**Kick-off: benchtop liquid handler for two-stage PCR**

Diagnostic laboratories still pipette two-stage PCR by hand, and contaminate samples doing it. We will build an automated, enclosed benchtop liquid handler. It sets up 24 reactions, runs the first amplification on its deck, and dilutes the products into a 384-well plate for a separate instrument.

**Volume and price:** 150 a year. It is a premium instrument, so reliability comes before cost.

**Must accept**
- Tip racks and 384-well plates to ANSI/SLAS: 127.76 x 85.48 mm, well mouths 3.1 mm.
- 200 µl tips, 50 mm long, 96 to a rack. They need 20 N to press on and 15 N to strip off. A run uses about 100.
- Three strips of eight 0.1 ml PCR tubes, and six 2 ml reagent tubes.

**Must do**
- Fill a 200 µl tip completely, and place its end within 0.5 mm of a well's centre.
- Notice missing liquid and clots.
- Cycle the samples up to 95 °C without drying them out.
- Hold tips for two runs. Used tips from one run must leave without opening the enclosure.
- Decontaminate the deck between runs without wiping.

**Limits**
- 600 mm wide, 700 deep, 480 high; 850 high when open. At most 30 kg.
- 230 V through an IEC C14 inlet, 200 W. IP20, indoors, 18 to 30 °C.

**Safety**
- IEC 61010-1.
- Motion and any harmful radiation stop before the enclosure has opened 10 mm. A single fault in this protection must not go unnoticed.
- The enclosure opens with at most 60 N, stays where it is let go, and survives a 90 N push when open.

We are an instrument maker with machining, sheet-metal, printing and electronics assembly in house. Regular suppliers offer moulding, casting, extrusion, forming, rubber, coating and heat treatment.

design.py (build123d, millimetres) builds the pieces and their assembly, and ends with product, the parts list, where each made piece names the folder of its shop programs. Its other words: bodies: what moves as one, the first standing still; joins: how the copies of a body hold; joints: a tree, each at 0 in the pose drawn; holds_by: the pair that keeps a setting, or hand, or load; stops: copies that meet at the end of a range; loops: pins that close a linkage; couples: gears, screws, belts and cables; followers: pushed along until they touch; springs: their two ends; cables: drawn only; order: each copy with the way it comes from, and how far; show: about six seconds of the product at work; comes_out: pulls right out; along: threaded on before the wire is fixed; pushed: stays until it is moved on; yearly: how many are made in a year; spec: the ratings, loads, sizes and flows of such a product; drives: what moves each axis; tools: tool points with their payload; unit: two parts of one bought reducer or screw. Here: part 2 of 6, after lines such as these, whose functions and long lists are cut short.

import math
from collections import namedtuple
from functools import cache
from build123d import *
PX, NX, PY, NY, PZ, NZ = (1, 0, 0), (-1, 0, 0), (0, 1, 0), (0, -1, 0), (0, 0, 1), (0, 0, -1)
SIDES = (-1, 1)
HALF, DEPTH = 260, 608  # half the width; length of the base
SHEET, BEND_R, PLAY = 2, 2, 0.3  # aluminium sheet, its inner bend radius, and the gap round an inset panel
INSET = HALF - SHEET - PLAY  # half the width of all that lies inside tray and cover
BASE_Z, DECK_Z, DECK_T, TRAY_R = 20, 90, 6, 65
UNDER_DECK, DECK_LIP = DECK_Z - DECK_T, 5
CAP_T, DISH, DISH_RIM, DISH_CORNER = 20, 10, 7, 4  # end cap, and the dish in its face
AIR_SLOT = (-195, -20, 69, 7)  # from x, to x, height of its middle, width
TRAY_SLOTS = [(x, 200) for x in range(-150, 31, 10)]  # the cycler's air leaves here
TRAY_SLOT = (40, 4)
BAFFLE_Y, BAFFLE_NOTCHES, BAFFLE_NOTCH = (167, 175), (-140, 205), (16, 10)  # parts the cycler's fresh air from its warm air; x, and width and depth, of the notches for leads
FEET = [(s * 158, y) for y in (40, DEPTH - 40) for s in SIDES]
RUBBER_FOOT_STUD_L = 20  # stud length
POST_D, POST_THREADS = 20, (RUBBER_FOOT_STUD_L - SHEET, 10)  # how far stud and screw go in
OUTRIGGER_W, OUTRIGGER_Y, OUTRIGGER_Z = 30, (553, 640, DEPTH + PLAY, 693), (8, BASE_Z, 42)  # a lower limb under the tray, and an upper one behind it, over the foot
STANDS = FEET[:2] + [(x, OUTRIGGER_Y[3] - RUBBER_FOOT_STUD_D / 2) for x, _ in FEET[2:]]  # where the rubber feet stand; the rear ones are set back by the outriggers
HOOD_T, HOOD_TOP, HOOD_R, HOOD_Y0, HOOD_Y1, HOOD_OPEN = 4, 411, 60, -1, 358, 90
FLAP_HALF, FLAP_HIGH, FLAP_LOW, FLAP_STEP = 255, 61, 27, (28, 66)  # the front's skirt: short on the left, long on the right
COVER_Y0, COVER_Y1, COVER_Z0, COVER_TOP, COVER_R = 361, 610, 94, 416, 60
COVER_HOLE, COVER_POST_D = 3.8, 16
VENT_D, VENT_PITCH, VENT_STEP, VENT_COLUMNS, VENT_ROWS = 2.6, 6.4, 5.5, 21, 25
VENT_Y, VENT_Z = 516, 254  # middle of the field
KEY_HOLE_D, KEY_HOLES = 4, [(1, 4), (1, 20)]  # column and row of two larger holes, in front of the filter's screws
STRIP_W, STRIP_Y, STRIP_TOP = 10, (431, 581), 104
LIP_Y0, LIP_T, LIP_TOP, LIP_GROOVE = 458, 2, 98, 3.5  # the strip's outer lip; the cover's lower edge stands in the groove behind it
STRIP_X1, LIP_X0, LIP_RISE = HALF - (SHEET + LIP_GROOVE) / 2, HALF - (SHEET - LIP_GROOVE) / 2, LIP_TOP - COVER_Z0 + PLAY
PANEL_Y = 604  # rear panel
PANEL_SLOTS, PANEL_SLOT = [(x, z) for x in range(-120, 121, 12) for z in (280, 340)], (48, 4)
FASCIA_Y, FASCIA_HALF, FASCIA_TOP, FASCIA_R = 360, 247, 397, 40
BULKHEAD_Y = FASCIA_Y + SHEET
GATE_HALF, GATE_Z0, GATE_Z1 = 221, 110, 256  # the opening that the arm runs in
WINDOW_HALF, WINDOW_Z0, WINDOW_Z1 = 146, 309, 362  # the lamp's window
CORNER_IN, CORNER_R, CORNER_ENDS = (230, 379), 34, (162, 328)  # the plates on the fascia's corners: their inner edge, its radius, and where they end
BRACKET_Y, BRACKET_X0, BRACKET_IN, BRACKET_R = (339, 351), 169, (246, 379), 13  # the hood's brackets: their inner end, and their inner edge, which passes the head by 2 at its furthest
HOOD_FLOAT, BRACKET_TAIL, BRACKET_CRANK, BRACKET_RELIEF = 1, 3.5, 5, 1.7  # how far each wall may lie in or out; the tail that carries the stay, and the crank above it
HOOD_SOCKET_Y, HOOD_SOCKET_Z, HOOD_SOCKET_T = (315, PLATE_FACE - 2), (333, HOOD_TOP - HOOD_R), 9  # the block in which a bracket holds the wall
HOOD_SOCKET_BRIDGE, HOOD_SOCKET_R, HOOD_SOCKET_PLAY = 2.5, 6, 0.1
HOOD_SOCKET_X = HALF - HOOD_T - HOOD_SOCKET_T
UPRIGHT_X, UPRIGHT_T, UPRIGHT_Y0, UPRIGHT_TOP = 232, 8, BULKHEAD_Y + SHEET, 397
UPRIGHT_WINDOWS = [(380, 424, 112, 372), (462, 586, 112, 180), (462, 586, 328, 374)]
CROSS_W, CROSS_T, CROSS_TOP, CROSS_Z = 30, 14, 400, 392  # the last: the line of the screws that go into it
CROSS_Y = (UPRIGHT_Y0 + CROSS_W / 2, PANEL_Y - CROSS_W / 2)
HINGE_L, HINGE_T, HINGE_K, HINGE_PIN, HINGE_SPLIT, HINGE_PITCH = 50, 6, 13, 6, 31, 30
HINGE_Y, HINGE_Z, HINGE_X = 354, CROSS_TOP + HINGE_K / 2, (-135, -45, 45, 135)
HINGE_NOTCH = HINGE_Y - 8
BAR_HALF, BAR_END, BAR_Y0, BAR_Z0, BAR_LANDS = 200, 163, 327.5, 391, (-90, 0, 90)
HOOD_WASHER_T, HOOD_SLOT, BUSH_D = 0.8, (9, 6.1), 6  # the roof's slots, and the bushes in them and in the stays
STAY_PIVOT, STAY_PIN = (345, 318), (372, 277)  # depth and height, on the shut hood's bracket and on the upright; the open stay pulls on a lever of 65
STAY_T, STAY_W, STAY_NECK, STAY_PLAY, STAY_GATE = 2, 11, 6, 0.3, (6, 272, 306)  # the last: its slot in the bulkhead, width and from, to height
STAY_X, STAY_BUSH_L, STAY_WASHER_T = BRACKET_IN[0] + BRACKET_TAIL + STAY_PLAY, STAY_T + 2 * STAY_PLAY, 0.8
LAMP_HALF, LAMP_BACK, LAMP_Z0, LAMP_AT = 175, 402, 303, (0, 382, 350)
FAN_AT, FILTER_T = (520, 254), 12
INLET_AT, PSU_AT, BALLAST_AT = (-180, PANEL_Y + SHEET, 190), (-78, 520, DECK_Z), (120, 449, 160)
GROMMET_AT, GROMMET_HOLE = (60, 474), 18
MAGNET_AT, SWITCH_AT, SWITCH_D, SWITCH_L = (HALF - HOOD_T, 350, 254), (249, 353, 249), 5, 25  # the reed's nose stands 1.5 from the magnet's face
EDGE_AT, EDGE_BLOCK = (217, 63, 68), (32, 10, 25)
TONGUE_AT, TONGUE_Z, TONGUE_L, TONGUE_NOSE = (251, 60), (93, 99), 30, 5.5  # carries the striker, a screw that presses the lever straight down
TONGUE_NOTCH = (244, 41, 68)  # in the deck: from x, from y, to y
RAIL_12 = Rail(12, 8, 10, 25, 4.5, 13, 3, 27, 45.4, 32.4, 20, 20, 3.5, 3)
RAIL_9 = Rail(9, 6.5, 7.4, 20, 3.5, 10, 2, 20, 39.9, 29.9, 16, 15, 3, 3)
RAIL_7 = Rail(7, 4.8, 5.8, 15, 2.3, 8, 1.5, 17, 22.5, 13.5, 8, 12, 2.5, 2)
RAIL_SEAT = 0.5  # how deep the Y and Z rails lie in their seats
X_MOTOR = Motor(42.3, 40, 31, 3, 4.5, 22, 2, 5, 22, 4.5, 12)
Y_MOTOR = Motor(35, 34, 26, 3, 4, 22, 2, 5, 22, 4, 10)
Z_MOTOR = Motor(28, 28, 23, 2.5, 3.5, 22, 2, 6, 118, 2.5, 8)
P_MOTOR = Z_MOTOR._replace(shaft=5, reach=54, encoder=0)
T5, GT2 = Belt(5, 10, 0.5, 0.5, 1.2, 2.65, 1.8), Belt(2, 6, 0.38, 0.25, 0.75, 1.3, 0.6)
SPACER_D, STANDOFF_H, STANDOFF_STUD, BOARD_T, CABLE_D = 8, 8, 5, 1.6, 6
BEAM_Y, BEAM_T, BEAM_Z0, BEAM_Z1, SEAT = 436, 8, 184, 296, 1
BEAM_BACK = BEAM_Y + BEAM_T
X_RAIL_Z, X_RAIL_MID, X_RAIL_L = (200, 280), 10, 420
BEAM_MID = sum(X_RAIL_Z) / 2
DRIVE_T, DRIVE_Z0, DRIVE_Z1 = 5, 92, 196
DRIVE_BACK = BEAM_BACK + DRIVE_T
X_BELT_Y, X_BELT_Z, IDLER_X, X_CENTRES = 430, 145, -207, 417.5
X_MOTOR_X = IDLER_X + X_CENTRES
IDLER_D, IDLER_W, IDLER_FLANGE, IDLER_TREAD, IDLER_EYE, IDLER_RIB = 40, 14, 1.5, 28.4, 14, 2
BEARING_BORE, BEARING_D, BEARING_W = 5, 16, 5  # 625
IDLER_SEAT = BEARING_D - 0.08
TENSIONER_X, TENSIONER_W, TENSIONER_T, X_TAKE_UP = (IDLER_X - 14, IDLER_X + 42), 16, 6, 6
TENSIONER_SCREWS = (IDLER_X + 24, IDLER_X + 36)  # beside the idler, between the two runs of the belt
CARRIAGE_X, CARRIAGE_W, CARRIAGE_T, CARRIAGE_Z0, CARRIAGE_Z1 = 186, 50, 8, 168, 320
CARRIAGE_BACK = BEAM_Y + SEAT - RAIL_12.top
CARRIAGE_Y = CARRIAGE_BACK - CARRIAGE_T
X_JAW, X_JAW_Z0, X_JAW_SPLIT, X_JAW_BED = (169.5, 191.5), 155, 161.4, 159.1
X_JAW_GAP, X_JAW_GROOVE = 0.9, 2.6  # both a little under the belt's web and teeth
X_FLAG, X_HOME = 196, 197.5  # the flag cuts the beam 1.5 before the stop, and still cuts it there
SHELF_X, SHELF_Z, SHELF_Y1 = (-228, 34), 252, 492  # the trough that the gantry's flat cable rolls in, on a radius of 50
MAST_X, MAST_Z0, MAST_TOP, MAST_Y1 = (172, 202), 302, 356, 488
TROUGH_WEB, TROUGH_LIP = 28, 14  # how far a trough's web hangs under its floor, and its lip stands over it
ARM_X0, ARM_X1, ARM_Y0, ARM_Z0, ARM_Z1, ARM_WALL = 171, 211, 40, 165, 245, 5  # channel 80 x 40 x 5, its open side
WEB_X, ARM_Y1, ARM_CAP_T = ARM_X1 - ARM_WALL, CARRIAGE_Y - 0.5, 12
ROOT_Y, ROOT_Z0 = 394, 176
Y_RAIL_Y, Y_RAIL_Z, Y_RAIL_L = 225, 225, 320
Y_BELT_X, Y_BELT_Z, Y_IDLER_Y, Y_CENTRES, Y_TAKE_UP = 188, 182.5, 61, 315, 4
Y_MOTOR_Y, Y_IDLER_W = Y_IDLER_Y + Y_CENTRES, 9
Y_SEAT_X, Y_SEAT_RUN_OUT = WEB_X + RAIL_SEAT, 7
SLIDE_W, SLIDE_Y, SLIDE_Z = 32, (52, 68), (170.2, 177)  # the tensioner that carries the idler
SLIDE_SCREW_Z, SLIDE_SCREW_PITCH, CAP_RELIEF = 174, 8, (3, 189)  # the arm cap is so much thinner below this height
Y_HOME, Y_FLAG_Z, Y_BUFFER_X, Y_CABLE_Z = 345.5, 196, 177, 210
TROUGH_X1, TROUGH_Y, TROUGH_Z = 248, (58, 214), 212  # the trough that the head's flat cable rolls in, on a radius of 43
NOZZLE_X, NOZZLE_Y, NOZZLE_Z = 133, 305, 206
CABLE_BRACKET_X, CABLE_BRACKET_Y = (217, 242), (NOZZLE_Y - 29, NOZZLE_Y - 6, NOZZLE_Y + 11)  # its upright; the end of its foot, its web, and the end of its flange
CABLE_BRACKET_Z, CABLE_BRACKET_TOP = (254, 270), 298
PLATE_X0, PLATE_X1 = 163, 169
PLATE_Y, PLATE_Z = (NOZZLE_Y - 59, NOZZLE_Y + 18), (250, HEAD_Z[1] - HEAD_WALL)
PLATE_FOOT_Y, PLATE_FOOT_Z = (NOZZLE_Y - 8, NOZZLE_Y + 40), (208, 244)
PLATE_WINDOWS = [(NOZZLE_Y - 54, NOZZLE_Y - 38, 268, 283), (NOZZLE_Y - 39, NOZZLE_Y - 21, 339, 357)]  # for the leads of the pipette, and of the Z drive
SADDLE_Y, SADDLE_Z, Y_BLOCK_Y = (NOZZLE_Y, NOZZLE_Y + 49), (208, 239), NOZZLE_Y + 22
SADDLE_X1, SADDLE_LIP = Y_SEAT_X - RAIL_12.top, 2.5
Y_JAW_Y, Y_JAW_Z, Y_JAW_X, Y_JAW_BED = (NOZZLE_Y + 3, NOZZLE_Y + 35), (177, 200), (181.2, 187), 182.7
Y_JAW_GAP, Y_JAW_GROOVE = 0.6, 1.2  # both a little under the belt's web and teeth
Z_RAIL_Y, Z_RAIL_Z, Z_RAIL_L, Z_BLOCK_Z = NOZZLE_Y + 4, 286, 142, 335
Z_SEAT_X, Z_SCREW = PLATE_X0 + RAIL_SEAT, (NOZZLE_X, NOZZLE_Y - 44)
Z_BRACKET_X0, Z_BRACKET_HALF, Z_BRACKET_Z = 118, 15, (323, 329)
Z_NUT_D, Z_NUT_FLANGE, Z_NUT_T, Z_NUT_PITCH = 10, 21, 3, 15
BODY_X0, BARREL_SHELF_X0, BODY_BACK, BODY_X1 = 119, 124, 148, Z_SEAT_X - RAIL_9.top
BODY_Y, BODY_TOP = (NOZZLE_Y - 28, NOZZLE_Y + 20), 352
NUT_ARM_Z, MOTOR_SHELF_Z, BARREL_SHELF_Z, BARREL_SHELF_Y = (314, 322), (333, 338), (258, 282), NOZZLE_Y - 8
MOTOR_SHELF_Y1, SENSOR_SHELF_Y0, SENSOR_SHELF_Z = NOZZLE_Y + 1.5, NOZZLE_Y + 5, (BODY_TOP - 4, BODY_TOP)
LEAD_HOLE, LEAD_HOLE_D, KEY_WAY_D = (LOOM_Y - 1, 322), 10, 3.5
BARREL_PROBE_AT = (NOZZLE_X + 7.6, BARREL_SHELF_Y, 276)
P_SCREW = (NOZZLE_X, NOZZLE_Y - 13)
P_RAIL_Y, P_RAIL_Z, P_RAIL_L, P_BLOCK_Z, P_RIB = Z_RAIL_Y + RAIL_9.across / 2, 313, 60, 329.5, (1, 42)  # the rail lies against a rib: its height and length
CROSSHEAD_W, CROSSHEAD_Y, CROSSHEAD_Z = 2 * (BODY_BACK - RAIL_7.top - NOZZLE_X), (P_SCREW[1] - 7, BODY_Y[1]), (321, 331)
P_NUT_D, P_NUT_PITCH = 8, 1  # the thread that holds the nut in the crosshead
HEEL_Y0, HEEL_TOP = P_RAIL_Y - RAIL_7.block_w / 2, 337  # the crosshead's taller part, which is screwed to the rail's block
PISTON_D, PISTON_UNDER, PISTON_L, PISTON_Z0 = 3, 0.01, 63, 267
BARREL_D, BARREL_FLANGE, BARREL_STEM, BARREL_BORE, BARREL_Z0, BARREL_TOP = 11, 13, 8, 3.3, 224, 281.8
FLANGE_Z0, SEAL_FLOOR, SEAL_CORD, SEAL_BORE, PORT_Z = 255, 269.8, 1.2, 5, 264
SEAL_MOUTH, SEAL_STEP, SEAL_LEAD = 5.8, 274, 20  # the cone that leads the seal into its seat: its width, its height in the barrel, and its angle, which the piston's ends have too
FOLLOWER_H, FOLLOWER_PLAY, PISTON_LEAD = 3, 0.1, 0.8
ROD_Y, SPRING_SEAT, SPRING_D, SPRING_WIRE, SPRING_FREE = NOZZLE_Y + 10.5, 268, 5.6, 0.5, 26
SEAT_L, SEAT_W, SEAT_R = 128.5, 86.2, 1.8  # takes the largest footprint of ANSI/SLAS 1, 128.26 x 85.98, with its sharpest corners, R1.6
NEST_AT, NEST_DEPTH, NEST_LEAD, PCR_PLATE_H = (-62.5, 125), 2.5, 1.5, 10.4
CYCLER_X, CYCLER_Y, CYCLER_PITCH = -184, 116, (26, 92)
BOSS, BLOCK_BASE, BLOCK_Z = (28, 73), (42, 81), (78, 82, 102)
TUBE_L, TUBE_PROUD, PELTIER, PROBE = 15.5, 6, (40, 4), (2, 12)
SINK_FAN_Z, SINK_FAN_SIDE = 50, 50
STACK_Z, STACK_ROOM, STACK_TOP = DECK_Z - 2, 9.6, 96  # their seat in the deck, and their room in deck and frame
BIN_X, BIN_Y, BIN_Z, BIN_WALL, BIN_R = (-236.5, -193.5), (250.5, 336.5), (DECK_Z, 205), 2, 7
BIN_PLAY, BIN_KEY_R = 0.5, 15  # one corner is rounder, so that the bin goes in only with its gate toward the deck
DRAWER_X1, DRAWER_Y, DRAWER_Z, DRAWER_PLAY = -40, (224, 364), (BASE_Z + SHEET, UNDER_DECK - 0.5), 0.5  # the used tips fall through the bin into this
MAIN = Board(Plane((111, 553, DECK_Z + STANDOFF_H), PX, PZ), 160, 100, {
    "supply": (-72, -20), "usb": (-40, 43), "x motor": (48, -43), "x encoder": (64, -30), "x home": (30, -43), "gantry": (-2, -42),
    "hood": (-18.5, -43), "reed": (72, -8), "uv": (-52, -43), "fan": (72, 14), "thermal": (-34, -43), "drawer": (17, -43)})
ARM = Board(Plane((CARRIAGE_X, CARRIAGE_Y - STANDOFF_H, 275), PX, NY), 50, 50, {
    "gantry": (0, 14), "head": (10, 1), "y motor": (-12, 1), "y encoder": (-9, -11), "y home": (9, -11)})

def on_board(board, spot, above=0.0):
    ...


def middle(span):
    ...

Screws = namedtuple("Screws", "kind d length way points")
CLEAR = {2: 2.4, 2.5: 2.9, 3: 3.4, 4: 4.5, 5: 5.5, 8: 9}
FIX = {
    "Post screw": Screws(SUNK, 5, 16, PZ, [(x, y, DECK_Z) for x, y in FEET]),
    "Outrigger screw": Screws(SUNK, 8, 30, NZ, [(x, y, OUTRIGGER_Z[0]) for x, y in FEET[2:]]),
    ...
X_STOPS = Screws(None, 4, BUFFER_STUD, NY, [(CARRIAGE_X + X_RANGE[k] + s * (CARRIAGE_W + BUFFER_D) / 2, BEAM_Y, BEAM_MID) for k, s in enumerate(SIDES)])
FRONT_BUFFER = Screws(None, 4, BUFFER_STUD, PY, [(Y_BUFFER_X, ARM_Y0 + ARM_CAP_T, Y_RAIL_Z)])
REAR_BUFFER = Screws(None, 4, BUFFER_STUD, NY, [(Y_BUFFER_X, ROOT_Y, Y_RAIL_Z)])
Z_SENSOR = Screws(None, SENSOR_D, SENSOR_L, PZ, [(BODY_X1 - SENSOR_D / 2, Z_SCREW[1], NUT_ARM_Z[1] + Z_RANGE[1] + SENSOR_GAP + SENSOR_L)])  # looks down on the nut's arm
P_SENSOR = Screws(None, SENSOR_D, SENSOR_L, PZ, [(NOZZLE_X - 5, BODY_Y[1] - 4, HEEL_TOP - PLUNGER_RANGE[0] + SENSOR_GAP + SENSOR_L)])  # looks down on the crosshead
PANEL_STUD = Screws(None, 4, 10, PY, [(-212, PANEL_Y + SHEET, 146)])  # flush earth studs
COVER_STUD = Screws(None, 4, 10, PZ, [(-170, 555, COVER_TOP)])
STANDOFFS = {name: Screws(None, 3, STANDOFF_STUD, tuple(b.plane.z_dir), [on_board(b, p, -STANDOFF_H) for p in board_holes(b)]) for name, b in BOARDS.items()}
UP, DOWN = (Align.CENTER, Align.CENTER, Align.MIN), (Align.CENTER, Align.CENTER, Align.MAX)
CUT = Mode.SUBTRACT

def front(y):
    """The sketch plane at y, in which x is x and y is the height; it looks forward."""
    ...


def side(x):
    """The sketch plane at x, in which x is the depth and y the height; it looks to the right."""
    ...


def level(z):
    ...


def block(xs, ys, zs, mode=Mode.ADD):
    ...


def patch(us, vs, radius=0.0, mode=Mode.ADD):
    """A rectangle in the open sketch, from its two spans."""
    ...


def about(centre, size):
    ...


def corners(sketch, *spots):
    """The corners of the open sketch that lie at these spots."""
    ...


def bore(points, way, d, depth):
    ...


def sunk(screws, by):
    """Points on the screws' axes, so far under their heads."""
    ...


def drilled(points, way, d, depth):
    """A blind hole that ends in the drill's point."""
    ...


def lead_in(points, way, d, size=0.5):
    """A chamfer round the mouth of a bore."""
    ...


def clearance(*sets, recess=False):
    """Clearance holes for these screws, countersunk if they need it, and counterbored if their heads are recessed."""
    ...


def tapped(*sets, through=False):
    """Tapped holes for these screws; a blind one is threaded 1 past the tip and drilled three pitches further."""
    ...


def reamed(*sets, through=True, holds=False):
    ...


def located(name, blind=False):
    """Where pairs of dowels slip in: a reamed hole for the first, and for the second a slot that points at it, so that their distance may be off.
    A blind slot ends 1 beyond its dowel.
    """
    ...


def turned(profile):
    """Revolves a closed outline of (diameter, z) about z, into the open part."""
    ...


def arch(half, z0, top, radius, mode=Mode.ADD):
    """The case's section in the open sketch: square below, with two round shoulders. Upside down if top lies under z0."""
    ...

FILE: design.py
def labware_seat(centre, top, depth, lead):
    """Cuts a seat for ANSI/SLAS labware, with a lead-in at 45 degrees."""
    with BuildSketch(level(top), mode=Mode.PRIVATE) as mouth:
        patch(about(centre[0], SEAT_L + 2 * lead), about(centre[1], SEAT_W + 2 * lead), SEAT_R + lead)
    with BuildSketch(level(top), mode=Mode.PRIVATE) as seat:
        patch(about(centre[0], SEAT_L), about(centre[1], SEAT_W), SEAT_R)
    extrude(seat.sketch, -depth, mode=CUT)
    extrude(mouth.sketch, -lead, taper=45, mode=CUT)


def angle(ys, zs, xs, legs):
    """Bent sheet along x: an upright web at the start of ys, with a leg running from it at each height in legs; ys runs from the web's outside to the legs' ends."""
    way = math.copysign(1, ys[1] - ys[0])
    low, high = (zs[0] + SHEET if zs[0] in legs else zs[0] - 1), (zs[1] - SHEET if zs[1] in legs else zs[1] + 1)
    with BuildSketch(side(xs[0])) as outside:
        patch(ys, zs)
        fillet(corners(outside, *[(ys[0], z) for z in legs]), BEND_R + SHEET)
    with BuildSketch(side(xs[0])) as inside:
        patch((ys[0] + way * SHEET, ys[1] + way), (low, high))
        fillet(corners(inside, *[(ys[0], z) for z in legs]), BEND_R)
    extrude(outside.sketch - inside.sketch, xs[1] - xs[0], dir=PX)


def trough(plane, web, lip, floor, length):
    """Bent sheet, from its section in this plane: a web that hangs down at one edge of the floor, and a lip that stands up at the other."""
    with BuildSketch(plane) as section:
        patch((web, web + SHEET), (floor - TROUGH_WEB, floor))
        patch((web, lip), (floor - SHEET, floor))
        patch((lip - SHEET, lip), (floor - SHEET, floor + TROUGH_LIP))
        fillet(corners(section, (web, floor), (lip, floor - SHEET)), BEND_R + SHEET)
        fillet(corners(section, (web + SHEET, floor - SHEET), (lip - SHEET, floor)), BEND_R)
    extrude(section.sketch, length, dir=plane.z_dir)


# ================================================================ case
def make_base_tray():
    with BuildPart() as tray:
        with BuildSketch(front(DEPTH)):
            arch(HALF, DECK_Z, BASE_Z, TRAY_R)
            arch(HALF - SHEET, DECK_Z, BASE_Z + SHEET, TRAY_R - SHEET, CUT)
        extrude(amount=DEPTH)
        with BuildSketch(level(BASE_Z)):
            with Locations(*FEET):
                Circle(4.25)
            with Locations(*TRAY_SLOTS):
                SlotOverall(*TRAY_SLOT, rotation=90)
        extrude(amount=SHEET, mode=CUT)
        with BuildSketch(level(BASE_Z)):  # the waste drawer passes through the left wall
            patch((-HALF - 10, TRAY_R - HALF + 3), (DRAWER_Y[0] - DRAWER_PLAY, DRAWER_Y[1] + DRAWER_PLAY), 2)
        extrude(amount=DECK_Z - BASE_Z, mode=CUT)
    return tray.part


def dish_floor():
    """The floor of the end cap's dish; its walls rise at 45 degrees."""
    inset = DISH_RIM + DISH
    with BuildSketch() as floor:
        arch(HALF - inset, DECK_Z - DECK_LIP - DISH, BASE_Z + inset, TRAY_R - inset)
        patch((-HALF, HALF), (DECK_Z - DECK_LIP - DISH, DECK_Z), mode=CUT)
        fillet(floor.vertices().group_by(Axis.Y)[-1], DISH_CORNER)
    return floor.sketch


def make_end_cap():
    with BuildPart() as cap:
        with BuildSketch(front(CAP_T)):
            arch(INSET, DECK_Z, BASE_Z + SHEET + PLAY, TRAY_R - SHEET - PLAY)
        extrude(amount=CAP_T)
        block((-HALF, HALF), (DECK_LIP, CAP_T), (UNDER_DECK, DECK_Z), CUT)  # rebate for the deck
        floor = dish_floor().face()
        mouth = Face(floor.outer_wire().offset_2d(DISH))
        loft([front(DISH) * floor, front(0) * mouth], ruled=True, mode=CUT)
        with BuildSketch(front(CAP_T)):
            with Locations((middle(AIR_SLOT), AIR_SLOT[2])):
                SlotOverall(AIR_SLOT[1] - AIR_SLOT[0], AIR_SLOT[3])
        extrude(amount=CAP_T, mode=CUT)
        tapped("Cap screw")
    return cap.part


POST_L = UNDER_DECK - BASE_Z - SHEET


def make_post():
    with BuildPart() as post:
        Cylinder(POST_D / 2, POST_L, align=UP)
        chamfer(post.edges().filter_by(GeomType.CIRCLE), 0.5)
        tapped(Screws(None, 8, POST_THREADS[0], NZ, [(0, 0, 0)]), Screws(None, 5, POST_THREADS[1], PZ, [(0, 0, POST_L)]))
    return post.part


def make_outrigger():
    """The right one; the left is the same piece, moved across. It sets a rear foot so far back that a push of 90 N on the open hood does not tip the machine backward; a push from the side still does."""
    xs = about(FEET[3][0], OUTRIGGER_W)
    with BuildPart() as outrigger:
        block(xs, OUTRIGGER_Y[:2], OUTRIGGER_Z[:2])
        block(xs, OUTRIGGER_Y[2:], OUTRIGGER_Z[1:])
        clearance("Outrigger screw")
        tapped(Screws(None, 8, RUBBER_FOOT_STUD_L, NZ, [(*STANDS[3], BASE_Z)]), through=True)
    return outrigger.part


COVER_POST_L = COVER_TOP - SHEET - CROSS_TOP


def make_cover_post():
    with BuildPart() as post:
        Cylinder(COVER_POST_D / 2, COVER_POST_L, align=UP)
        chamfer(post.edges().filter_by(GeomType.CIRCLE), 0.5)
        bore([(0, 0, 0)], NZ, FIX["Cover screw"].d, COVER_POST_L)
    return post.part


def make_baffle():
    """Closes the base round the sink's fan, which so draws from the front slot and blows out through the tray."""
    with BuildPart() as baffle:
        with BuildSketch(front(BAFFLE_Y[1])):
            arch(HALF - SHEET, DECK_Z, BASE_Z + SHEET, TRAY_R - SHEET)
            patch((-HALF, HALF), (UNDER_DECK, DECK_Z), mode=CUT)
            patch(about(CYCLER_X, SINK_FAN_SIDE), (0, SINK_FAN_Z + SINK_FAN_SIDE / 2), mode=CUT)
            for x in BAFFLE_NOTCHES:
                patch(about(x, BAFFLE_NOTCH[0]), about(UNDER_DECK, 2 * BAFFLE_NOTCH[1]), 3, CUT)
            patch(about(CYCLER_X, 8), about(UNDER_DECK, 9), 2, CUT)  # the probe's lead
        extrude(amount=BAFFLE_Y[1] - BAFFLE_Y[0])
    return baffle.part


def make_deck():
    throat = BIN_WALL - BIN_PLAY
    with BuildPart() as deck:
        with BuildSketch(level(UNDER_DECK)):
            patch((-INSET, INSET), (DECK_LIP + PLAY, DEPTH - DECK_LIP - PLAY))
            patch(about(CYCLER_X, BOSS[0] + 3), about(CYCLER_Y, BOSS[1] + 3), 4, CUT)
            patch((BIN_X[0] + throat, BIN_X[1] - throat), (BIN_Y[0] + throat, BIN_Y[1] - throat), BIN_R - throat, CUT)  # under the bin
            patch((TONGUE_NOTCH[0], HALF + 10), TONGUE_NOTCH[1:], 4.5, CUT)  # for the hood's tongue
            with Locations(GROMMET_AT):
                Circle(GROMMET_HOLE / 2, mode=CUT)
        extrude(amount=DECK_T)
        labware_seat(NEST_AT, DECK_Z, NEST_DEPTH, NEST_LEAD)  # nest for an ANSI/SLAS microplate
        clearance("Post screw", "Cap screw", "Upright screw", "Supply screw", "Cycler screw", "Guard screw", "Drawer guide screw")
        tapped("Strip screw", "Locator screw", "Cycler frame screw", "Earth screw", "Switch block screw", STANDOFFS["Main"], through=True)
        bore([(x, y, DECK_Z) for x, y, _ in FIX["Cycler screw"].points], PZ, STACK_ROOM, DECK_Z - STACK_Z)
        located("Upright dowel")
    return deck.part


def make_hood_shell():
    with BuildPart() as shell:
        with BuildSketch(front(HOOD_Y1)):
            arch(HALF, DECK_Z, HOOD_TOP, HOOD_R)
            arch(HALF - HOOD_T, DECK_Z, HOOD_TOP - HOOD_T, HOOD_R - HOOD_T, CUT)
        extrude(amount=HOOD_Y1 - HOOD_Y0)
        with BuildSketch(level(HOOD_TOP)):
            for x in HINGE_X:
                patch(about(x, HINGE_L + 4), (HINGE_NOTCH, HOOD_Y1 + 10), 2)
            with Locations(*[p[:2] for p in FIX["Hood screw"].points]):  # long, so that the acrylic may grow
                SlotOverall(*HOOD_SLOT)
        extrude(amount=-HOOD_T, mode=CUT)
    return shell.part


def make_hood_front():
    with BuildPart() as pane:
        with BuildSketch(front(HOOD_Y0)) as outline:
            arch(HALF, DECK_Z, HOOD_TOP, HOOD_R)
            with BuildLine():
                Polyline((-FLAP_HALF + 38, FLAP_HIGH), (FLAP_STEP[0], FLAP_HIGH), (FLAP_STEP[1], FLAP_LOW), (FLAP_HALF - 58, FLAP_LOW))
                RadiusArc((FLAP_HALF - 58, FLAP_LOW), (FLAP_HALF, FLAP_LOW + 58), -58)
                Polyline((FLAP_HALF, FLAP_LOW + 58), (FLAP_HALF, DECK_Z), (-FLAP_HALF, DECK_Z))
                TangentArc((-FLAP_HALF + 38, FLAP_HIGH), (-FLAP_HALF, DECK_Z), tangent=(-1, 0))
            make_face()
            fillet(corners(outline, (FLAP_STEP[0], FLAP_HIGH), (FLAP_STEP[1], FLAP_LOW)), 15)
        extrude(amount=HOOD_T, dir=NY)
    return pane.part


def make_hood_tongue():
    """Bonded inside the hood's right wall. Two nuts set and lock the striker in it, which reaches through the deck to the edge switch."""
    wall, nose = HALF - HOOD_T, TONGUE_AT[0] - TONGUE_NOSE
    with BuildPart() as tongue:
        with BuildSketch(level(TONGUE_Z[0])) as outline:
            patch((nose, wall), about(TONGUE_AT[1], TONGUE_L))
            fillet(outline.vertices().group_by(Axis.X)[0], 8)
        extrude(amount=TONGUE_Z[1] - TONGUE_Z[0])
        clearance("Striker")
    return tongue.part


def make_switch_block():
    with BuildPart() as mount:
        block(about(EDGE_AT[0], EDGE_BLOCK[0]), (EDGE_AT[1], EDGE_AT[1] + EDGE_BLOCK[1]), (UNDER_DECK - EDGE_BLOCK[2], UNDER_DECK))
        tapped("Edge switch screw", through=True)
        clearance("Switch block screw")
    return mount.part


def make_hinge_bar():
    """The hinges' torque is a couple of 160 N: along the roof at this bar's lands, and back along the side walls at the corner brackets."""
    roof = HOOD_TOP - HOOD_T
    with BuildPart() as bar:
        with BuildSketch(level(BAR_Z0)) as outline:
            patch((-BAR_HALF, BAR_HALF), (BAR_Y0, BRACKET_Y[0]))
            patch((-BAR_END, BAR_END), (BAR_Y0, HINGE_NOTCH))
            fillet(corners(outline, *[(s * BAR_END, BRACKET_Y[0]) for s in SIDES]), 5.5)
        extrude(amount=roof - HOOD_FLOAT - BAR_Z0)
        block((HINGE_X[0], HINGE_X[-1]), (BAR_Y0, HINGE_NOTCH), (BAR_Z0, roof))
        for x in HINGE_X:
            block(about(x, HINGE_L + 1), (BAR_Y0, HINGE_NOTCH), (CROSS_TOP, HOOD_TOP), CUT)
        tapped("Moving leaf screw", "Hood screw", through=True)
        clearance("Hood bracket screw")
    return bar.part


def vent_holes():
    """Depth, height and diameter of each hole of a vent field; the columns are staggered."""
    return [(VENT_Y + (i - VENT_COLUMNS // 2) * VENT_STEP, VENT_Z + (j - VENT_ROWS // 2 + (i + 1) % 2 / 2 - 0.25) * VENT_PITCH, KEY_HOLE_D if (i, j) in KEY_HOLES else VENT_D)
            for i in range(VENT_COLUMNS) for j in range(VENT_ROWS)]


def make_rear_cover():
    with BuildPart() as cover:
        with BuildSketch(front(COVER_Y1)):
            arch(HALF, COVER_Z0, COVER_TOP, COVER_R)
            arch(HALF - SHEET, COVER_Z0, COVER_TOP - SHEET, COVER_R - SHEET, CUT)
        extrude(amount=COVER_Y1 - COVER_Y0)
        clearance("Cover screw")
        bore(FIX["Cover screw"].points, PZ, COVER_HOLE, SHEET)
        bore(COVER_STUD.points, COVER_STUD.way, COVER_STUD.d, SHEET)
        add([Solid.make_cylinder(d / 2, 2 * HALF + 2, Plane((-HALF - 1, y, z), z_dir=PX)) for y, z, d in vent_holes()], mode=CUT)
    return cover.part


def make_side_strip():
    """The right one. The cover's wall drops into its groove, and can then be neither pushed in nor pulled out."""
    foot = (DECK_Z + PLAY, LIP_TOP - LIP_RISE)
    with BuildPart() as strip:
        block((STRIP_X1 - STRIP_W, STRIP_X1), STRIP_Y, (DECK_Z, STRIP_TOP))
        block((STRIP_X1, LIP_X0 + LIP_T), (LIP_Y0, STRIP_Y[1]), foot)
        with BuildSketch(side(LIP_X0)):
            Polygon((LIP_Y0, foot[1]), (STRIP_Y[1], foot[1]), (STRIP_Y[1], LIP_TOP), (LIP_Y0 + LIP_RISE, LIP_TOP), align=None)
        extrude(amount=LIP_T)
        clearance("Strip screw")
    return strip.part


def make_left_side_strip():
    return mirror(make_side_strip(), Plane.YZ)


USB_WINDOW = (13, 12)


def make_rear_panel():
    usb = on_board(MAIN, MAIN.plugs["usb"], BOARD_T + 5.5)
    with BuildPart() as panel:
        with BuildSketch(front(PANEL_Y + SHEET)):
            arch(INSET, DECK_Z + PLAY, COVER_TOP - SHEET - PLAY, COVER_R - SHEET - PLAY)
            with Locations(*PANEL_SLOTS):
                SlotOverall(*PANEL_SLOT, rotation=90, mode=CUT)
            patch(about(INLET_AT[0], 27.5), about(INLET_AT[2], 47.5), 1, CUT)  # IEC 60320 C14 inlet with switch
            patch(about(usb[0], USB_WINDOW[0]), about(usb[2], USB_WINDOW[1]), 1, CUT)  # USB type B
        extrude(amount=SHEET)
        clearance("Panel screw", "Inlet screw")
        bore(PANEL_STUD.points, PANEL_STUD.way, PANEL_STUD.d, SHEET)
    return panel.part


def make_bulkhead():
    with BuildPart() as wall:
        with BuildSketch(front(UPRIGHT_Y0)):
            arch(INSET, DECK_Z, COVER_TOP - SHEET - PLAY, COVER_R - SHEET - PLAY)
            patch(about(0, 2 * (HINGE_X[-1] + HINGE_L / 2 + 4)), (FASCIA_TOP, COVER_TOP + 10), 2, CUT)
            patch((-GATE_HALF, GATE_HALF), (GATE_Z0, GATE_Z1 + 4), 3, CUT)
            patch((-WINDOW_HALF - 2, WINDOW_HALF + 2), (WINDOW_Z0 - 2, WINDOW_Z1 + 2), 3, CUT)
            for s in SIDES:  # the hood's stays slide through these
                patch(about(s * (STAY_X + STAY_T / 2), STAY_GATE[0]), STAY_GATE[1:], 2, CUT)
        extrude(amount=SHEET)
        clearance("Bulkhead screw", "Fascia screw", "Corner screw")
        bore(FIX["Fascia side screw"].points, NY, 5.4, 2 * SHEET)  # for M4 self-clinching nuts
        bore([SWITCH_AT], NY, CLEAR[SWITCH_D], SWITCH_L)
        bore([(x, BULKHEAD_Y, z) for x, _, z in FIX["Arm board screw"].points if z > ARM.plane.origin.Z], NY, 8, SHEET)  # the key reaches the arm's board through these
    return wall.part


def make_fascia():
    with BuildPart() as fascia:
        with BuildSketch(front(BULKHEAD_Y)):
            arch(FASCIA_HALF, GATE_Z1, FASCIA_TOP, FASCIA_R)
            patch((-WINDOW_HALF, WINDOW_HALF), (WINDOW_Z0, WINDOW_Z1), 3, CUT)
        extrude(amount=SHEET)
        clearance("Fascia screw", "Fascia side screw", "Corner screw")
    return fascia.part


def make_corner_plate():
    """The right one; the left is the same piece, turned round."""
    with BuildPart() as plate:
        with BuildSketch(front(FASCIA_Y)):
            arch(FASCIA_HALF, CORNER_ENDS[1], FASCIA_TOP, FASCIA_R)
            arch(CORNER_IN[0], CORNER_ENDS[1], CORNER_IN[1], CORNER_R, CUT)
            patch((CORNER_ENDS[0], HALF), (CORNER_ENDS[1], HOOD_TOP), mode=Mode.INTERSECT)
        extrude(amount=SHEET)
        clearance("Corner screw")
    return plate.part


def make_corner_bracket():
    """Screwed to the hinge bar, it follows the hood's shoulder without touching it. Its leg stands in the wall's socket, and its tail carries the stay."""
    outside, tail = HALF - HOOD_T - HOOD_FLOAT, BRACKET_IN[0] + BRACKET_TAIL
    leg, notch = HOOD_SOCKET_X + HOOD_SOCKET_BRIDGE + HOOD_FLOAT, (HOOD_SOCKET_Z[0] - HOOD_SOCKET_PLAY, HOOD_SOCKET_Z[1] + HOOD_SOCKET_PLAY)
    crank, end = HOOD_SOCKET_Z[0] - BRACKET_CRANK, STAY_PIVOT[1] - STAY_W / 2
    with BuildPart() as bracket:
        with BuildSketch(front(BRACKET_Y[1])) as outline:
            arch(outside, end, HOOD_TOP - HOOD_T - HOOD_FLOAT, HOOD_R - HOOD_T - HOOD_FLOAT)
            arch(BRACKET_IN[0], end, BRACKET_IN[1], BRACKET_R, CUT)
            patch((BRACKET_X0, HALF), (end, HOOD_TOP), mode=Mode.INTERSECT)
            patch((tail, HALF), (end, crank), mode=CUT)
            fillet(corners(outline, (tail, crank)), BRACKET_RELIEF)
            patch((BRACKET_X0, leg), notch, mode=CUT)
            with Locations(*[(leg, z - s * BRACKET_RELIEF) for z, s in zip(notch, SIDES)]):  # reliefs for the socket's square edges
                Circle(BRACKET_RELIEF, mode=CUT)
        extrude(amount=BRACKET_Y[1] - BRACKET_Y[0])
        tapped("Hood bracket screw", "Right stay screw", through=True)
    return bracket.part


def make_hood_socket():
    """The right one. Cemented to the wall over the bracket's leg, it passes forces in the wall's plane, and lets the wall float across it."""
    with BuildPart() as socket:
        with BuildSketch(side(HOOD_SOCKET_X)) as outline:
            patch(HOOD_SOCKET_Y, HOOD_SOCKET_Z)
            fillet(outline.vertices(), HOOD_SOCKET_R)
        extrude(amount=HOOD_SOCKET_T)
        block((HOOD_SOCKET_X + HOOD_SOCKET_BRIDGE, HALF), (BRACKET_Y[0] - HOOD_SOCKET_PLAY, BRACKET_Y[1] + HOOD_SOCKET_PLAY), HOOD_SOCKET_Z, CUT)
    return socket.part


STAY_OPEN = Vector(0, STAY_PIVOT[0] - HINGE_Y, STAY_PIVOT[1] - HINGE_Z).rotate(Axis.X, -HOOD_OPEN) + Vector(0, HINGE_Y, HINGE_Z)
STAY_REACH = (math.dist(STAY_PIVOT, STAY_PIN), math.dist((STAY_OPEN.Y, STAY_OPEN.Z), STAY_PIN))  # from pivot to pin, with the hood shut and open
STAY_WAY = tuple(Vector(0, STAY_PIN[0] - STAY_PIVOT[0], STAY_PIN[1] - STAY_PIVOT[1]).normalized())


def make_stay():
    """Its eye lies at the origin. The end of its slot stops the open hood: a push of 90 N on the hood's front pulls each of the two with 140 N."""
    slot = (STAY_REACH[0] - 3, STAY_REACH[1] - STAY_PLAY / 2)
    with BuildPart() as stay:
        with BuildSketch() as outline:
            Circle(STAY_W / 2)
            patch((0, slot[0]), about(0, STAY_NECK))
            with Locations((middle(slot), 0)):
                SlotCenterToCenter(slot[1] - slot[0], STAY_W)
            fillet(outline.vertices().filter_by(lambda v: abs(abs(v.Y) - STAY_NECK / 2) < 0.01), STAY_NECK)
            Circle((BUSH_D + STAY_PLAY) / 2, mode=CUT)
            with Locations((middle(slot), 0)):
                SlotCenterToCenter(slot[1] - slot[0], BUSH_D + STAY_PLAY, mode=CUT)
        extrude(amount=STAY_T)
    return stay.part


def make_lamp_housing():
    top = CROSS_TOP - CROSS_T
    with BuildPart() as housing:
        angle((LAMP_BACK, UPRIGHT_Y0 + 1), (LAMP_Z0, top), (-LAMP_HALF, LAMP_HALF), (LAMP_Z0, top))
        clearance("Lamp holder screw")
        bore(FIX["Lamp housing screw"].points, PZ, 4.2, CROSS_T + SHEET)  # for M3 self-clinching nuts
    return housing.part


# ================================================================ rear frame
def make_upright():
    """The right one; the left is the same piece, moved across."""
    with BuildPart() as upright:
        with BuildSketch(side(UPRIGHT_X)):
            patch((UPRIGHT_Y0, PANEL_Y), (DECK_Z, UPRIGHT_TOP))
            for y0, y1, z0, z1 in UPRIGHT_WINDOWS:
                patch((y0, y1), (z0, z1), 8, CUT)
            with Locations(FAN_AT):
                Circle(58, mode=CUT)
        extrude(amount=UPRIGHT_T)
        clearance("Right frame screw", "Fan screw")
        tapped("Upright screw", "Bulkhead screw", "Corner screw", "Panel screw")
        tapped("Right stay pin", through=True)
        located("Right beam dowel")
        reamed("Upright dowel", through=False, holds=True)
    return upright.part


def make_cross_beam():
    """The front one, under the hinges; the rear one is the same piece."""
    with BuildPart() as beam:
        block((-UPRIGHT_X, UPRIGHT_X), about(CROSS_Y[0], CROSS_W), (CROSS_TOP - CROSS_T, CROSS_TOP))
        tapped("Left frame screw", "Right frame screw", "Fascia screw", "Corner screw")
        tapped("Fixed leaf screw", through=True)
        clearance("Lamp housing screw", "Cover post screw")
    return beam.part


# ================================================================ X axis
def make_x_beam():
    with BuildPart() as beam:
        block((-UPRIGHT_X, UPRIGHT_X), (BEAM_Y, BEAM_BACK), (BEAM_Z0, BEAM_Z1))
        for z in X_RAIL_Z:  # seats for size 12 miniature rails
            block((-UPRIGHT_X, UPRIGHT_X), (BEAM_Y, BEAM_Y + SEAT), about(z, RAIL_12.width + 0.1), CUT)
        tapped("X rail screw", "Drive plate screw", "X home screw", "Shelf screw", X_STOPS, through=True)
        tapped("Left frame screw", "Right frame screw")
        reamed("Left beam dowel", "Right beam dowel", through=False, holds=True)
        bore([(X_HOME, BEAM_Y, BEAM_MID)], NY, 5.5, BEAM_T)  # the home sensor's lead
    return beam.part


def make_drive_plate():
    with BuildPart() as plate:
        with BuildSketch(front(DRIVE_BACK)):
            patch((0.5 - UPRIGHT_X, UPRIGHT_X - 0.5), (DRIVE_Z0, DRIVE_Z1), 3)
            with Locations((X_MOTOR_X, X_BELT_Z)):
                Circle(X_MOTOR.pilot / 2 + 0.05, mode=CUT)  # NEMA 17
            with Locations((IDLER_X, X_BELT_Z)):
                SlotCenterToCenter(X_TAKE_UP, SPACER_D + 0.4, mode=CUT)
            with Locations((middle(TENSIONER_SCREWS), X_BELT_Z)):
                SlotCenterToCenter(TENSIONER_SCREWS[1] - TENSIONER_SCREWS[0] + X_TAKE_UP, CLEAR[4], mode=CUT)
        extrude(amount=DRIVE_T)
        lead_in([(X_MOTOR_X, DRIVE_BACK, X_BELT_Z)], PY, X_MOTOR.pilot + 0.1)
        clearance("Drive plate screw", "X motor screw")
        tapped("Ballast screw", STANDOFFS["Thermal"], through=True)
    return plate.part


def make_tensioner():
    with BuildPart() as plate:
        with BuildSketch(front(DRIVE_BACK + TENSIONER_T)):
            patch(TENSIONER_X, about(X_BELT_Z, TENSIONER_W), 3)
        extrude(amount=TENSIONER_T)
        tapped("Tensioner screw", "X idler axle", through=True)
    return plate.part


def make_x_idler():
    """Its back lies on z = 0; a 625 bearing is pressed in from each side, and the rib between them holds the wheel."""
    rim, rib = IDLER_W - IDLER_FLANGE, (BEARING_W, BEARING_W + IDLER_RIB)
    with BuildPart() as wheel:
        turned([(IDLER_SEAT, 0.5), (IDLER_SEAT + 1, 0), (IDLER_D, 0), (IDLER_D, IDLER_FLANGE), (IDLER_TREAD, IDLER_FLANGE), (IDLER_TREAD, rim), (IDLER_D, rim), (IDLER_D, IDLER_W),
                (IDLER_SEAT + 1, IDLER_W), (IDLER_SEAT, IDLER_W - 0.5), (IDLER_SEAT, rib[1]), (IDLER_EYE, rib[1]), (IDLER_EYE, rib[0]), (IDLER_SEAT, rib[0])])
    return wheel.part

def make_x_carriage():
    with BuildPart() as carriage:
        with BuildSketch(front(CARRIAGE_BACK)):
            patch(about(CARRIAGE_X, CARRIAGE_W), (CARRIAGE_Z0, CARRIAGE_Z1), 2)
        extrude(amount=CARRIAGE_T)
        clearance("X block screw", recess=True)
        tapped("Root screw", "Mast screw", STANDOFFS["Arm"], through=True)
        tapped("X jaw screw", "Gantry clip screw")
        reamed("Root dowel", "X flag", holds=True)
    return carriage.part


def belt_teeth(belt, start, span):
    """Where the teeth of a straight run lie within a span, counted from the driving pulley."""
    return [at for k in range(400) if span[0] - belt.pitch / 2 < (at := start - (k + 0.5) * belt.pitch) < span[1] + belt.pitch / 2]


def make_x_anvil():
    with BuildPart() as anvil:
        block(X_JAW, (CARRIAGE_Y, X_BELT_Y + T5.width / 2 + 0.5), (X_JAW_SPLIT, CARRIAGE_Z0))
        clearance("X jaw screw")
    return anvil.part


def make_x_jaw():
    """Its ribs lie between the teeth of the belt, which it presses against the anvil."""
    ys = about(X_BELT_Y, T5.width + 1)
    with BuildPart() as jaw:
        block(X_JAW, (CARRIAGE_Y, ys[1]), (X_JAW_Z0, X_JAW_SPLIT))
        block(X_JAW, (ys[0] - 1.5, ys[1]), (X_JAW_SPLIT - X_JAW_GAP, X_JAW_SPLIT), CUT)
        for x in belt_teeth(T5, X_MOTOR_X, X_JAW):
            block(about(x, X_JAW_GROOVE), (ys[0] - 1.5, ys[1]), (X_JAW_BED, X_JAW_SPLIT), CUT)
        clearance("X jaw screw")
    return jaw.part


def make_cable_shelf():
    with BuildPart() as shelf:
        trough(side(SHELF_X[0]), BEAM_BACK, SHELF_Y1, SHELF_Z, SHELF_X[1] - SHELF_X[0])
        clearance("Shelf screw", "Shelf clamp screw")
    return shelf.part


def make_cable_mast():
    with BuildPart() as mast:
        angle((CARRIAGE_BACK, MAST_Y1), (MAST_Z0, MAST_TOP), MAST_X, (MAST_TOP,))
        clearance("Mast screw", "Mast clamp screw")
    return mast.part


# ================================================================ Y axis
ARM_INSIDE = (ARM_Z0 + ARM_WALL, ARM_Z1 - ARM_WALL)


def make_arm_root():
    with BuildPart() as root:
        block((ARM_X0, WEB_X), (ROOT_Y, CARRIAGE_Y), (ROOT_Z0, ARM_INSIDE[1] - 0.1))
        clearance("Root screw", recess=True)
        tapped("Arm screw", REAR_BUFFER)
        located("Root dowel", blind=True)
        reamed("Arm dowel", through=False, holds=True)
    return root.part


def make_arm():
    with BuildPart() as arm:
        block((ARM_X0, ARM_X1), (ARM_Y0, ARM_Y1), (ARM_Z0, ARM_Z1))
        block((ARM_X0, WEB_X), (ARM_Y0, ARM_Y1), ARM_INSIDE, CUT)
        with BuildSketch(side(WEB_X)):  # seat for a size 12 miniature rail
            patch(about(Y_RAIL_Y, Y_RAIL_L + 2 * Y_SEAT_RUN_OUT), about(Y_RAIL_Z, RAIL_12.width + 0.05), 5.5)
        extrude(amount=RAIL_SEAT, mode=CUT)
        with BuildSketch(level(ARM_Z0)):  # the idler's axle slides here to tension the belt
            with Locations((Y_BELT_X, Y_IDLER_Y)):
                SlotCenterToCenter(Y_TAKE_UP, CLEAR[5], rotation=90)
        extrude(amount=ARM_Z1 - ARM_Z0, mode=CUT)
        bore([(Y_BELT_X, Y_MOTOR_Y, ARM_Z0)], NZ, Y_MOTOR.pilot + 0.1, ARM_WALL)  # NEMA 14
        lead_in([(Y_BELT_X, Y_MOTOR_Y, ARM_Z0)], NZ, Y_MOTOR.pilot + 0.1)
        bore(sunk(FIX["Y motor screw"], ARM_INSIDE[0] - ARM_Z1), PZ, 4.5, ARM_WALL)  # the key reaches the motor's screws through these
        bore([(ARM_X1, Y_HOME, Y_FLAG_Z)], PX, 5.5, ARM_WALL)  # the home sensor's lead
        clearance("Y motor screw", "Arm screw", "Upper arm cap screw", "Lower arm cap screw")
        tapped("Y rail screw", "Y home screw", "Arm clip screw", "Trough screw", through=True)
        located("Arm dowel")
    return arm.part


def make_cable_trough():
    with BuildPart() as tray:
        trough(front(TROUGH_Y[1]), ARM_X1, TROUGH_X1, TROUGH_Z, TROUGH_Y[1] - TROUGH_Y[0])
        clearance("Trough screw", "Trough clamp screw")
    return tray.part


def make_arm_cap():
    back = ARM_Y0 + ARM_CAP_T
    with BuildPart() as cap:
        block((ARM_X0, WEB_X - 0.1), (ARM_Y0, back), ARM_INSIDE)
        block((ARM_X0, WEB_X), (back - CAP_RELIEF[0], back), (ARM_Z0, CAP_RELIEF[1]), CUT)  # room for the idler's travel
        tapped("Upper arm cap screw", "Lower arm cap screw", FRONT_BUFFER)
        tapped("Y lock screw", through=True)
        clearance("Y pull screw")
    return cap.part


def make_y_tensioner():
    """The outer two screws in the arm's end draw it forward with the idler, the inner two lock it, and the axle then clamps it."""
    with BuildPart() as slide:
        block(about(Y_BELT_X, SLIDE_W), SLIDE_Y, SLIDE_Z)
        with Locations((Y_BELT_X, Y_IDLER_Y, SLIDE_Z[1])):
            Cylinder(SPACER_D / 2 - 0.1, Y_BELT_Z - Y_IDLER_W / 2 - SLIDE_Z[1], align=UP)
        tapped("Y idler axle", "Y pull screw", through=True)
    return slide.part


def make_y_carriage():
    with BuildPart() as carriage:
        with BuildSketch(side(PLATE_X1)) as outline:
            patch(SADDLE_Y, SADDLE_Z)
            patch(Y_JAW_Y, (Y_JAW_Z[0], SADDLE_Z[0]))
            fillet(corners(outline, (Y_JAW_Y[1], SADDLE_Z[0])), 5)
            patch((SADDLE_Y[0], Y_JAW_Y[0]), (Y_JAW_Z[0] + 10, SADDLE_Z[0]))
            Polygon((SADDLE_Y[0], Y_JAW_Z[0] + 10), (Y_JAW_Y[0], Y_JAW_Z[0]), (Y_JAW_Y[0], Y_JAW_Z[0] + 10), align=None)
        extrude(amount=SADDLE_X1 - PLATE_X1)
        block((SADDLE_X1, SADDLE_X1 + SADDLE_LIP), SADDLE_Y, (SADDLE_Z[0], Y_RAIL_Z - RAIL_12.block_w / 2))  # lies against the block's datum side
        block((Y_JAW_X[0], WEB_X), SADDLE_Y, (Y_JAW_Z[0], SADDLE_Z[0]), CUT)
        clearance("Head screw")
        clearance("Y jaw screw", recess=True)
        reamed("Head dowel", through=False, holds=True)
    return carriage.part


def make_y_jaw():
    """Its ribs lie between the teeth of the belt, which it presses against the carriage."""
    zs = (Y_JAW_Z[0], Y_BELT_Z + GT2.width / 2 + 1.5)
    with BuildPart() as jaw:
        block(Y_JAW_X, Y_JAW_Y, Y_JAW_Z)
        block((Y_JAW_X[0], Y_JAW_X[0] + Y_JAW_GAP), Y_JAW_Y, zs, CUT)
        for y in belt_teeth(GT2, Y_MOTOR_Y, (Y_JAW_Y[0] + 1, Y_JAW_Y[1] - 1)):
            block((Y_JAW_X[0], Y_JAW_BED), about(y, Y_JAW_GROOVE), zs, CUT)
        tapped("Y jaw screw", through=True)
        reamed("Y flag", holds=True)
    return jaw.part


# ================================================================ head, under its cover
def make_head_plate():
    with BuildPart() as plate:
        with BuildSketch(side(PLATE_X0)) as outline:
            patch(PLATE_Y, PLATE_Z)
            patch(PLATE_FOOT_Y, PLATE_FOOT_Z)
            patch((PLATE_FOOT_Y[0], PLATE_Y[1]), (PLATE_FOOT_Z[1], PLATE_Z[0]))
            fillet(corners(outline, (PLATE_FOOT_Y[0], PLATE_Z[0]), (PLATE_Y[1], PLATE_FOOT_Z[1])), 3.5)
            fillet(corners(outline, *[(y, PLATE_Z[1]) for y in PLATE_Y]), 5)
            for window in PLATE_WINDOWS:
                patch(window[:2], window[2:], 5, CUT)
        extrude(amount=PLATE_X1 - PLATE_X0)
        block((PLATE_X0, Z_SEAT_X), about(Z_RAIL_Y, RAIL_9.width + 0.05), (PLATE_FOOT_Z[0], PLATE_Z[1]), CUT)  # seat for a size 9 miniature rail
        located("Head dowel")
        located("Z bracket dowel")
        clearance("Head screw", recess=True)
        clearance("Z bracket screw")
        tapped("Z rail screw", "Z stop screw", "Plate clip screw", "Cable bracket screw", STANDOFFS["Head"], through=True)
        tapped("Head cover screw")
    return plate.part


def make_z_bracket():
    with BuildPart() as bracket:
        with BuildSketch(level(Z_BRACKET_Z[0])) as outline:
            patch((Z_BRACKET_X0, PLATE_X0), about(Z_SCREW[1], 2 * Z_BRACKET_HALF))
            fillet(outline.vertices().group_by(Axis.X)[0], 3)
        extrude(amount=Z_BRACKET_Z[1] - Z_BRACKET_Z[0])
        bore([(*Z_SCREW, Z_BRACKET_Z[1])], PZ, Z_MOTOR.pilot + 0.1, 6)  # NEMA 11
        lead_in([(*Z_SCREW, Z_BRACKET_Z[1])], PZ, Z_MOTOR.pilot + 0.1)
        clearance("Z motor screw", recess=True)
        tapped("Z bracket screw")
        tapped(Z_SENSOR, through=True)  # M4 x 0.5
        reamed("Z bracket dowel", through=False, holds=True)
    return bracket.part


def make_cable_bracket():
    """Holds the clamp of the head's cable from the head plate."""
    (foot, web, end), (low, high), bend = CABLE_BRACKET_Y, CABLE_BRACKET_Z, BEND_R + SHEET
    with BuildPart() as bracket:
        with BuildSketch(level(low)) as plan:
            patch((PLATE_X1, PLATE_X1 + SHEET), (foot, web + SHEET))
            patch((PLATE_X1, CABLE_BRACKET_X[0]), (web, web + SHEET))
            fillet(corners(plan, (PLATE_X1, web + SHEET)), bend)
            fillet(corners(plan, (PLATE_X1 + SHEET, web)), BEND_R)
        extrude(amount=high - low)
        angle((web, end), (low, CABLE_BRACKET_TOP), CABLE_BRACKET_X, (CABLE_BRACKET_TOP,))
        clearance("Cable bracket screw", "Head clamp screw")
    return bracket.part


def make_pipette_body():
    """A back that carries the plunger's rail, with shelves for the Z nut, the plunger's motor, its sensor and the barrel."""
    axis = (NOZZLE_X, NOZZLE_Y, BARREL_SHELF_Z[1])
    with BuildPart() as body:
        with BuildSketch(side(BODY_BACK)) as back:
            patch(BODY_Y, (BARREL_SHELF_Z[0], BODY_TOP))
            patch((Z_SCREW[1] - 9, BODY_Y[0]), NUT_ARM_Z)
            fillet(corners(back, (BODY_Y[0], NUT_ARM_Z[0])), 5.5)
            patch((BODY_Y[0] - 7, BODY_Y[0] + 1), (NUT_ARM_Z[1] - 3.5, NUT_ARM_Z[1] + 3.5), 3.4, CUT)  # a relief, so that the motor's bracket clears the corner
        extrude(amount=BODY_X1 - BODY_BACK)
        block((BODY_X0, BODY_BACK), (Z_SCREW[1] - 9, Z_SCREW[1] + 9), NUT_ARM_Z)
        block((BODY_X0, BODY_BACK), (BODY_Y[0], MOTOR_SHELF_Y1), MOTOR_SHELF_Z)
        block((BARREL_SHELF_X0, BODY_BACK), (SENSOR_SHELF_Y0, BODY_Y[1]), SENSOR_SHELF_Z)
        block((BARREL_SHELF_X0, BODY_BACK), (BARREL_SHELF_Y, BODY_Y[1]), BARREL_SHELF_Z)
        block((BODY_BACK - P_RIB[0], BODY_BACK), (P_RAIL_Y + RAIL_7.width / 2, BODY_Y[1]), about(P_RAIL_Z + 2, P_RIB[1]))  # datum for a size 7 miniature rail
        bore([(*Z_SCREW, NUT_ARM_Z[1])], PZ, Z_NUT_D + 0.2, 8)
        bore([(*P_SCREW, MOTOR_SHELF_Z[1])], PZ, P_MOTOR.pilot + 0.1, MOTOR_SHELF_Z[1] - MOTOR_SHELF_Z[0])  # NEMA 11
        lead_in([(*P_SCREW, MOTOR_SHELF_Z[1])], PZ, P_MOTOR.pilot + 0.1)
        bore([axis], PZ, BARREL_D, 24)
        bore([(NOZZLE_X, ROD_Y, axis[2])], PZ, 4.2, 24)
        lead_in([(*axis[:2], BARREL_SHELF_Z[0])], NZ, BARREL_D)
        drilled([(NOZZLE_X, ROD_Y, axis[2])], PZ, SPRING_D + 0.2, axis[2] - SPRING_SEAT - 0.05)
        bore([(NOZZLE_X, ROD_Y, BODY_TOP)], PZ, 7.5, 4)  # spring and rod go in through this
        bore([(x, y, axis[2]) for x, y, _ in FIX["Plunger motor screw"].points[-1:]], PZ, KEY_WAY_D, 24)  # a key reaches the motor's screw through this
        bore([(NOZZLE_X, BARREL_SHELF_Y, PORT_Z)], NY, 5.8, NOZZLE_Y - BARREL_SHELF_Y)
        drilled([BARREL_PROBE_AT], NY, PROBE[0] + 0.1, PROBE[1])
        bore([(BODY_X1, *LEAD_HOLE)], PX, LEAD_HOLE_D, BODY_X1 - BODY_BACK)
        bore(FIX["Plunger motor screw"].points, NZ, CLEAR[P_MOTOR.thread], MOTOR_SHELF_Z[1] - MOTOR_SHELF_Z[0])
        clearance("Body screw", recess=True)
        tapped("Z nut screw", "Plunger rail screw", through=True)
        tapped(P_SENSOR, through=True)  # M4 x 0.5
        bore(FIX["Pipette clip screw"].points, PX, FIX["Pipette clip screw"].d, BODY_X1 - BODY_BACK + 2)
    return body.part


def make_crosshead():
    """The rail's block takes the moments of nut and ejector rod, so that the piston bears none."""
    with BuildPart() as head:
        with BuildSketch(level(CROSSHEAD_Z[0])) as outline:
            patch(about(NOZZLE_X, CROSSHEAD_W), CROSSHEAD_Y)
            fillet(outline.vertices().group_by(Axis.Y)[0], 3)
            with Locations(P_SCREW):
                Circle(P_NUT_D / 2, mode=CUT)
            with Locations((NOZZLE_X, NOZZLE_Y)):
                Circle(PISTON_D / 2, mode=CUT)
        extrude(amount=CROSSHEAD_Z[1] - CROSSHEAD_Z[0])
        block(about(NOZZLE_X, CROSSHEAD_W), (HEEL_Y0, CROSSHEAD_Y[1]), (CROSSHEAD_Z[1], HEEL_TOP))
        bore([(NOZZLE_X - CROSSHEAD_W / 2, NOZZLE_Y, middle(CROSSHEAD_Z))], NX, 3, CROSSHEAD_W / 2)
        clearance("Crosshead screw")
    return head.part


SEAL_TAPER = 2 * math.tan(math.radians(SEAL_LEAD))
PISTON_END = PISTON_D - PISTON_UNDER - PISTON_LEAD * SEAL_TAPER


def make_piston():
    with BuildPart() as piston:
        turned([(0, 0), (PISTON_END, 0), (PISTON_D - PISTON_UNDER, PISTON_LEAD), (PISTON_D - PISTON_UNDER, PISTON_L - PISTON_LEAD), (PISTON_END, PISTON_L), (0, PISTON_L)])
    return piston.part
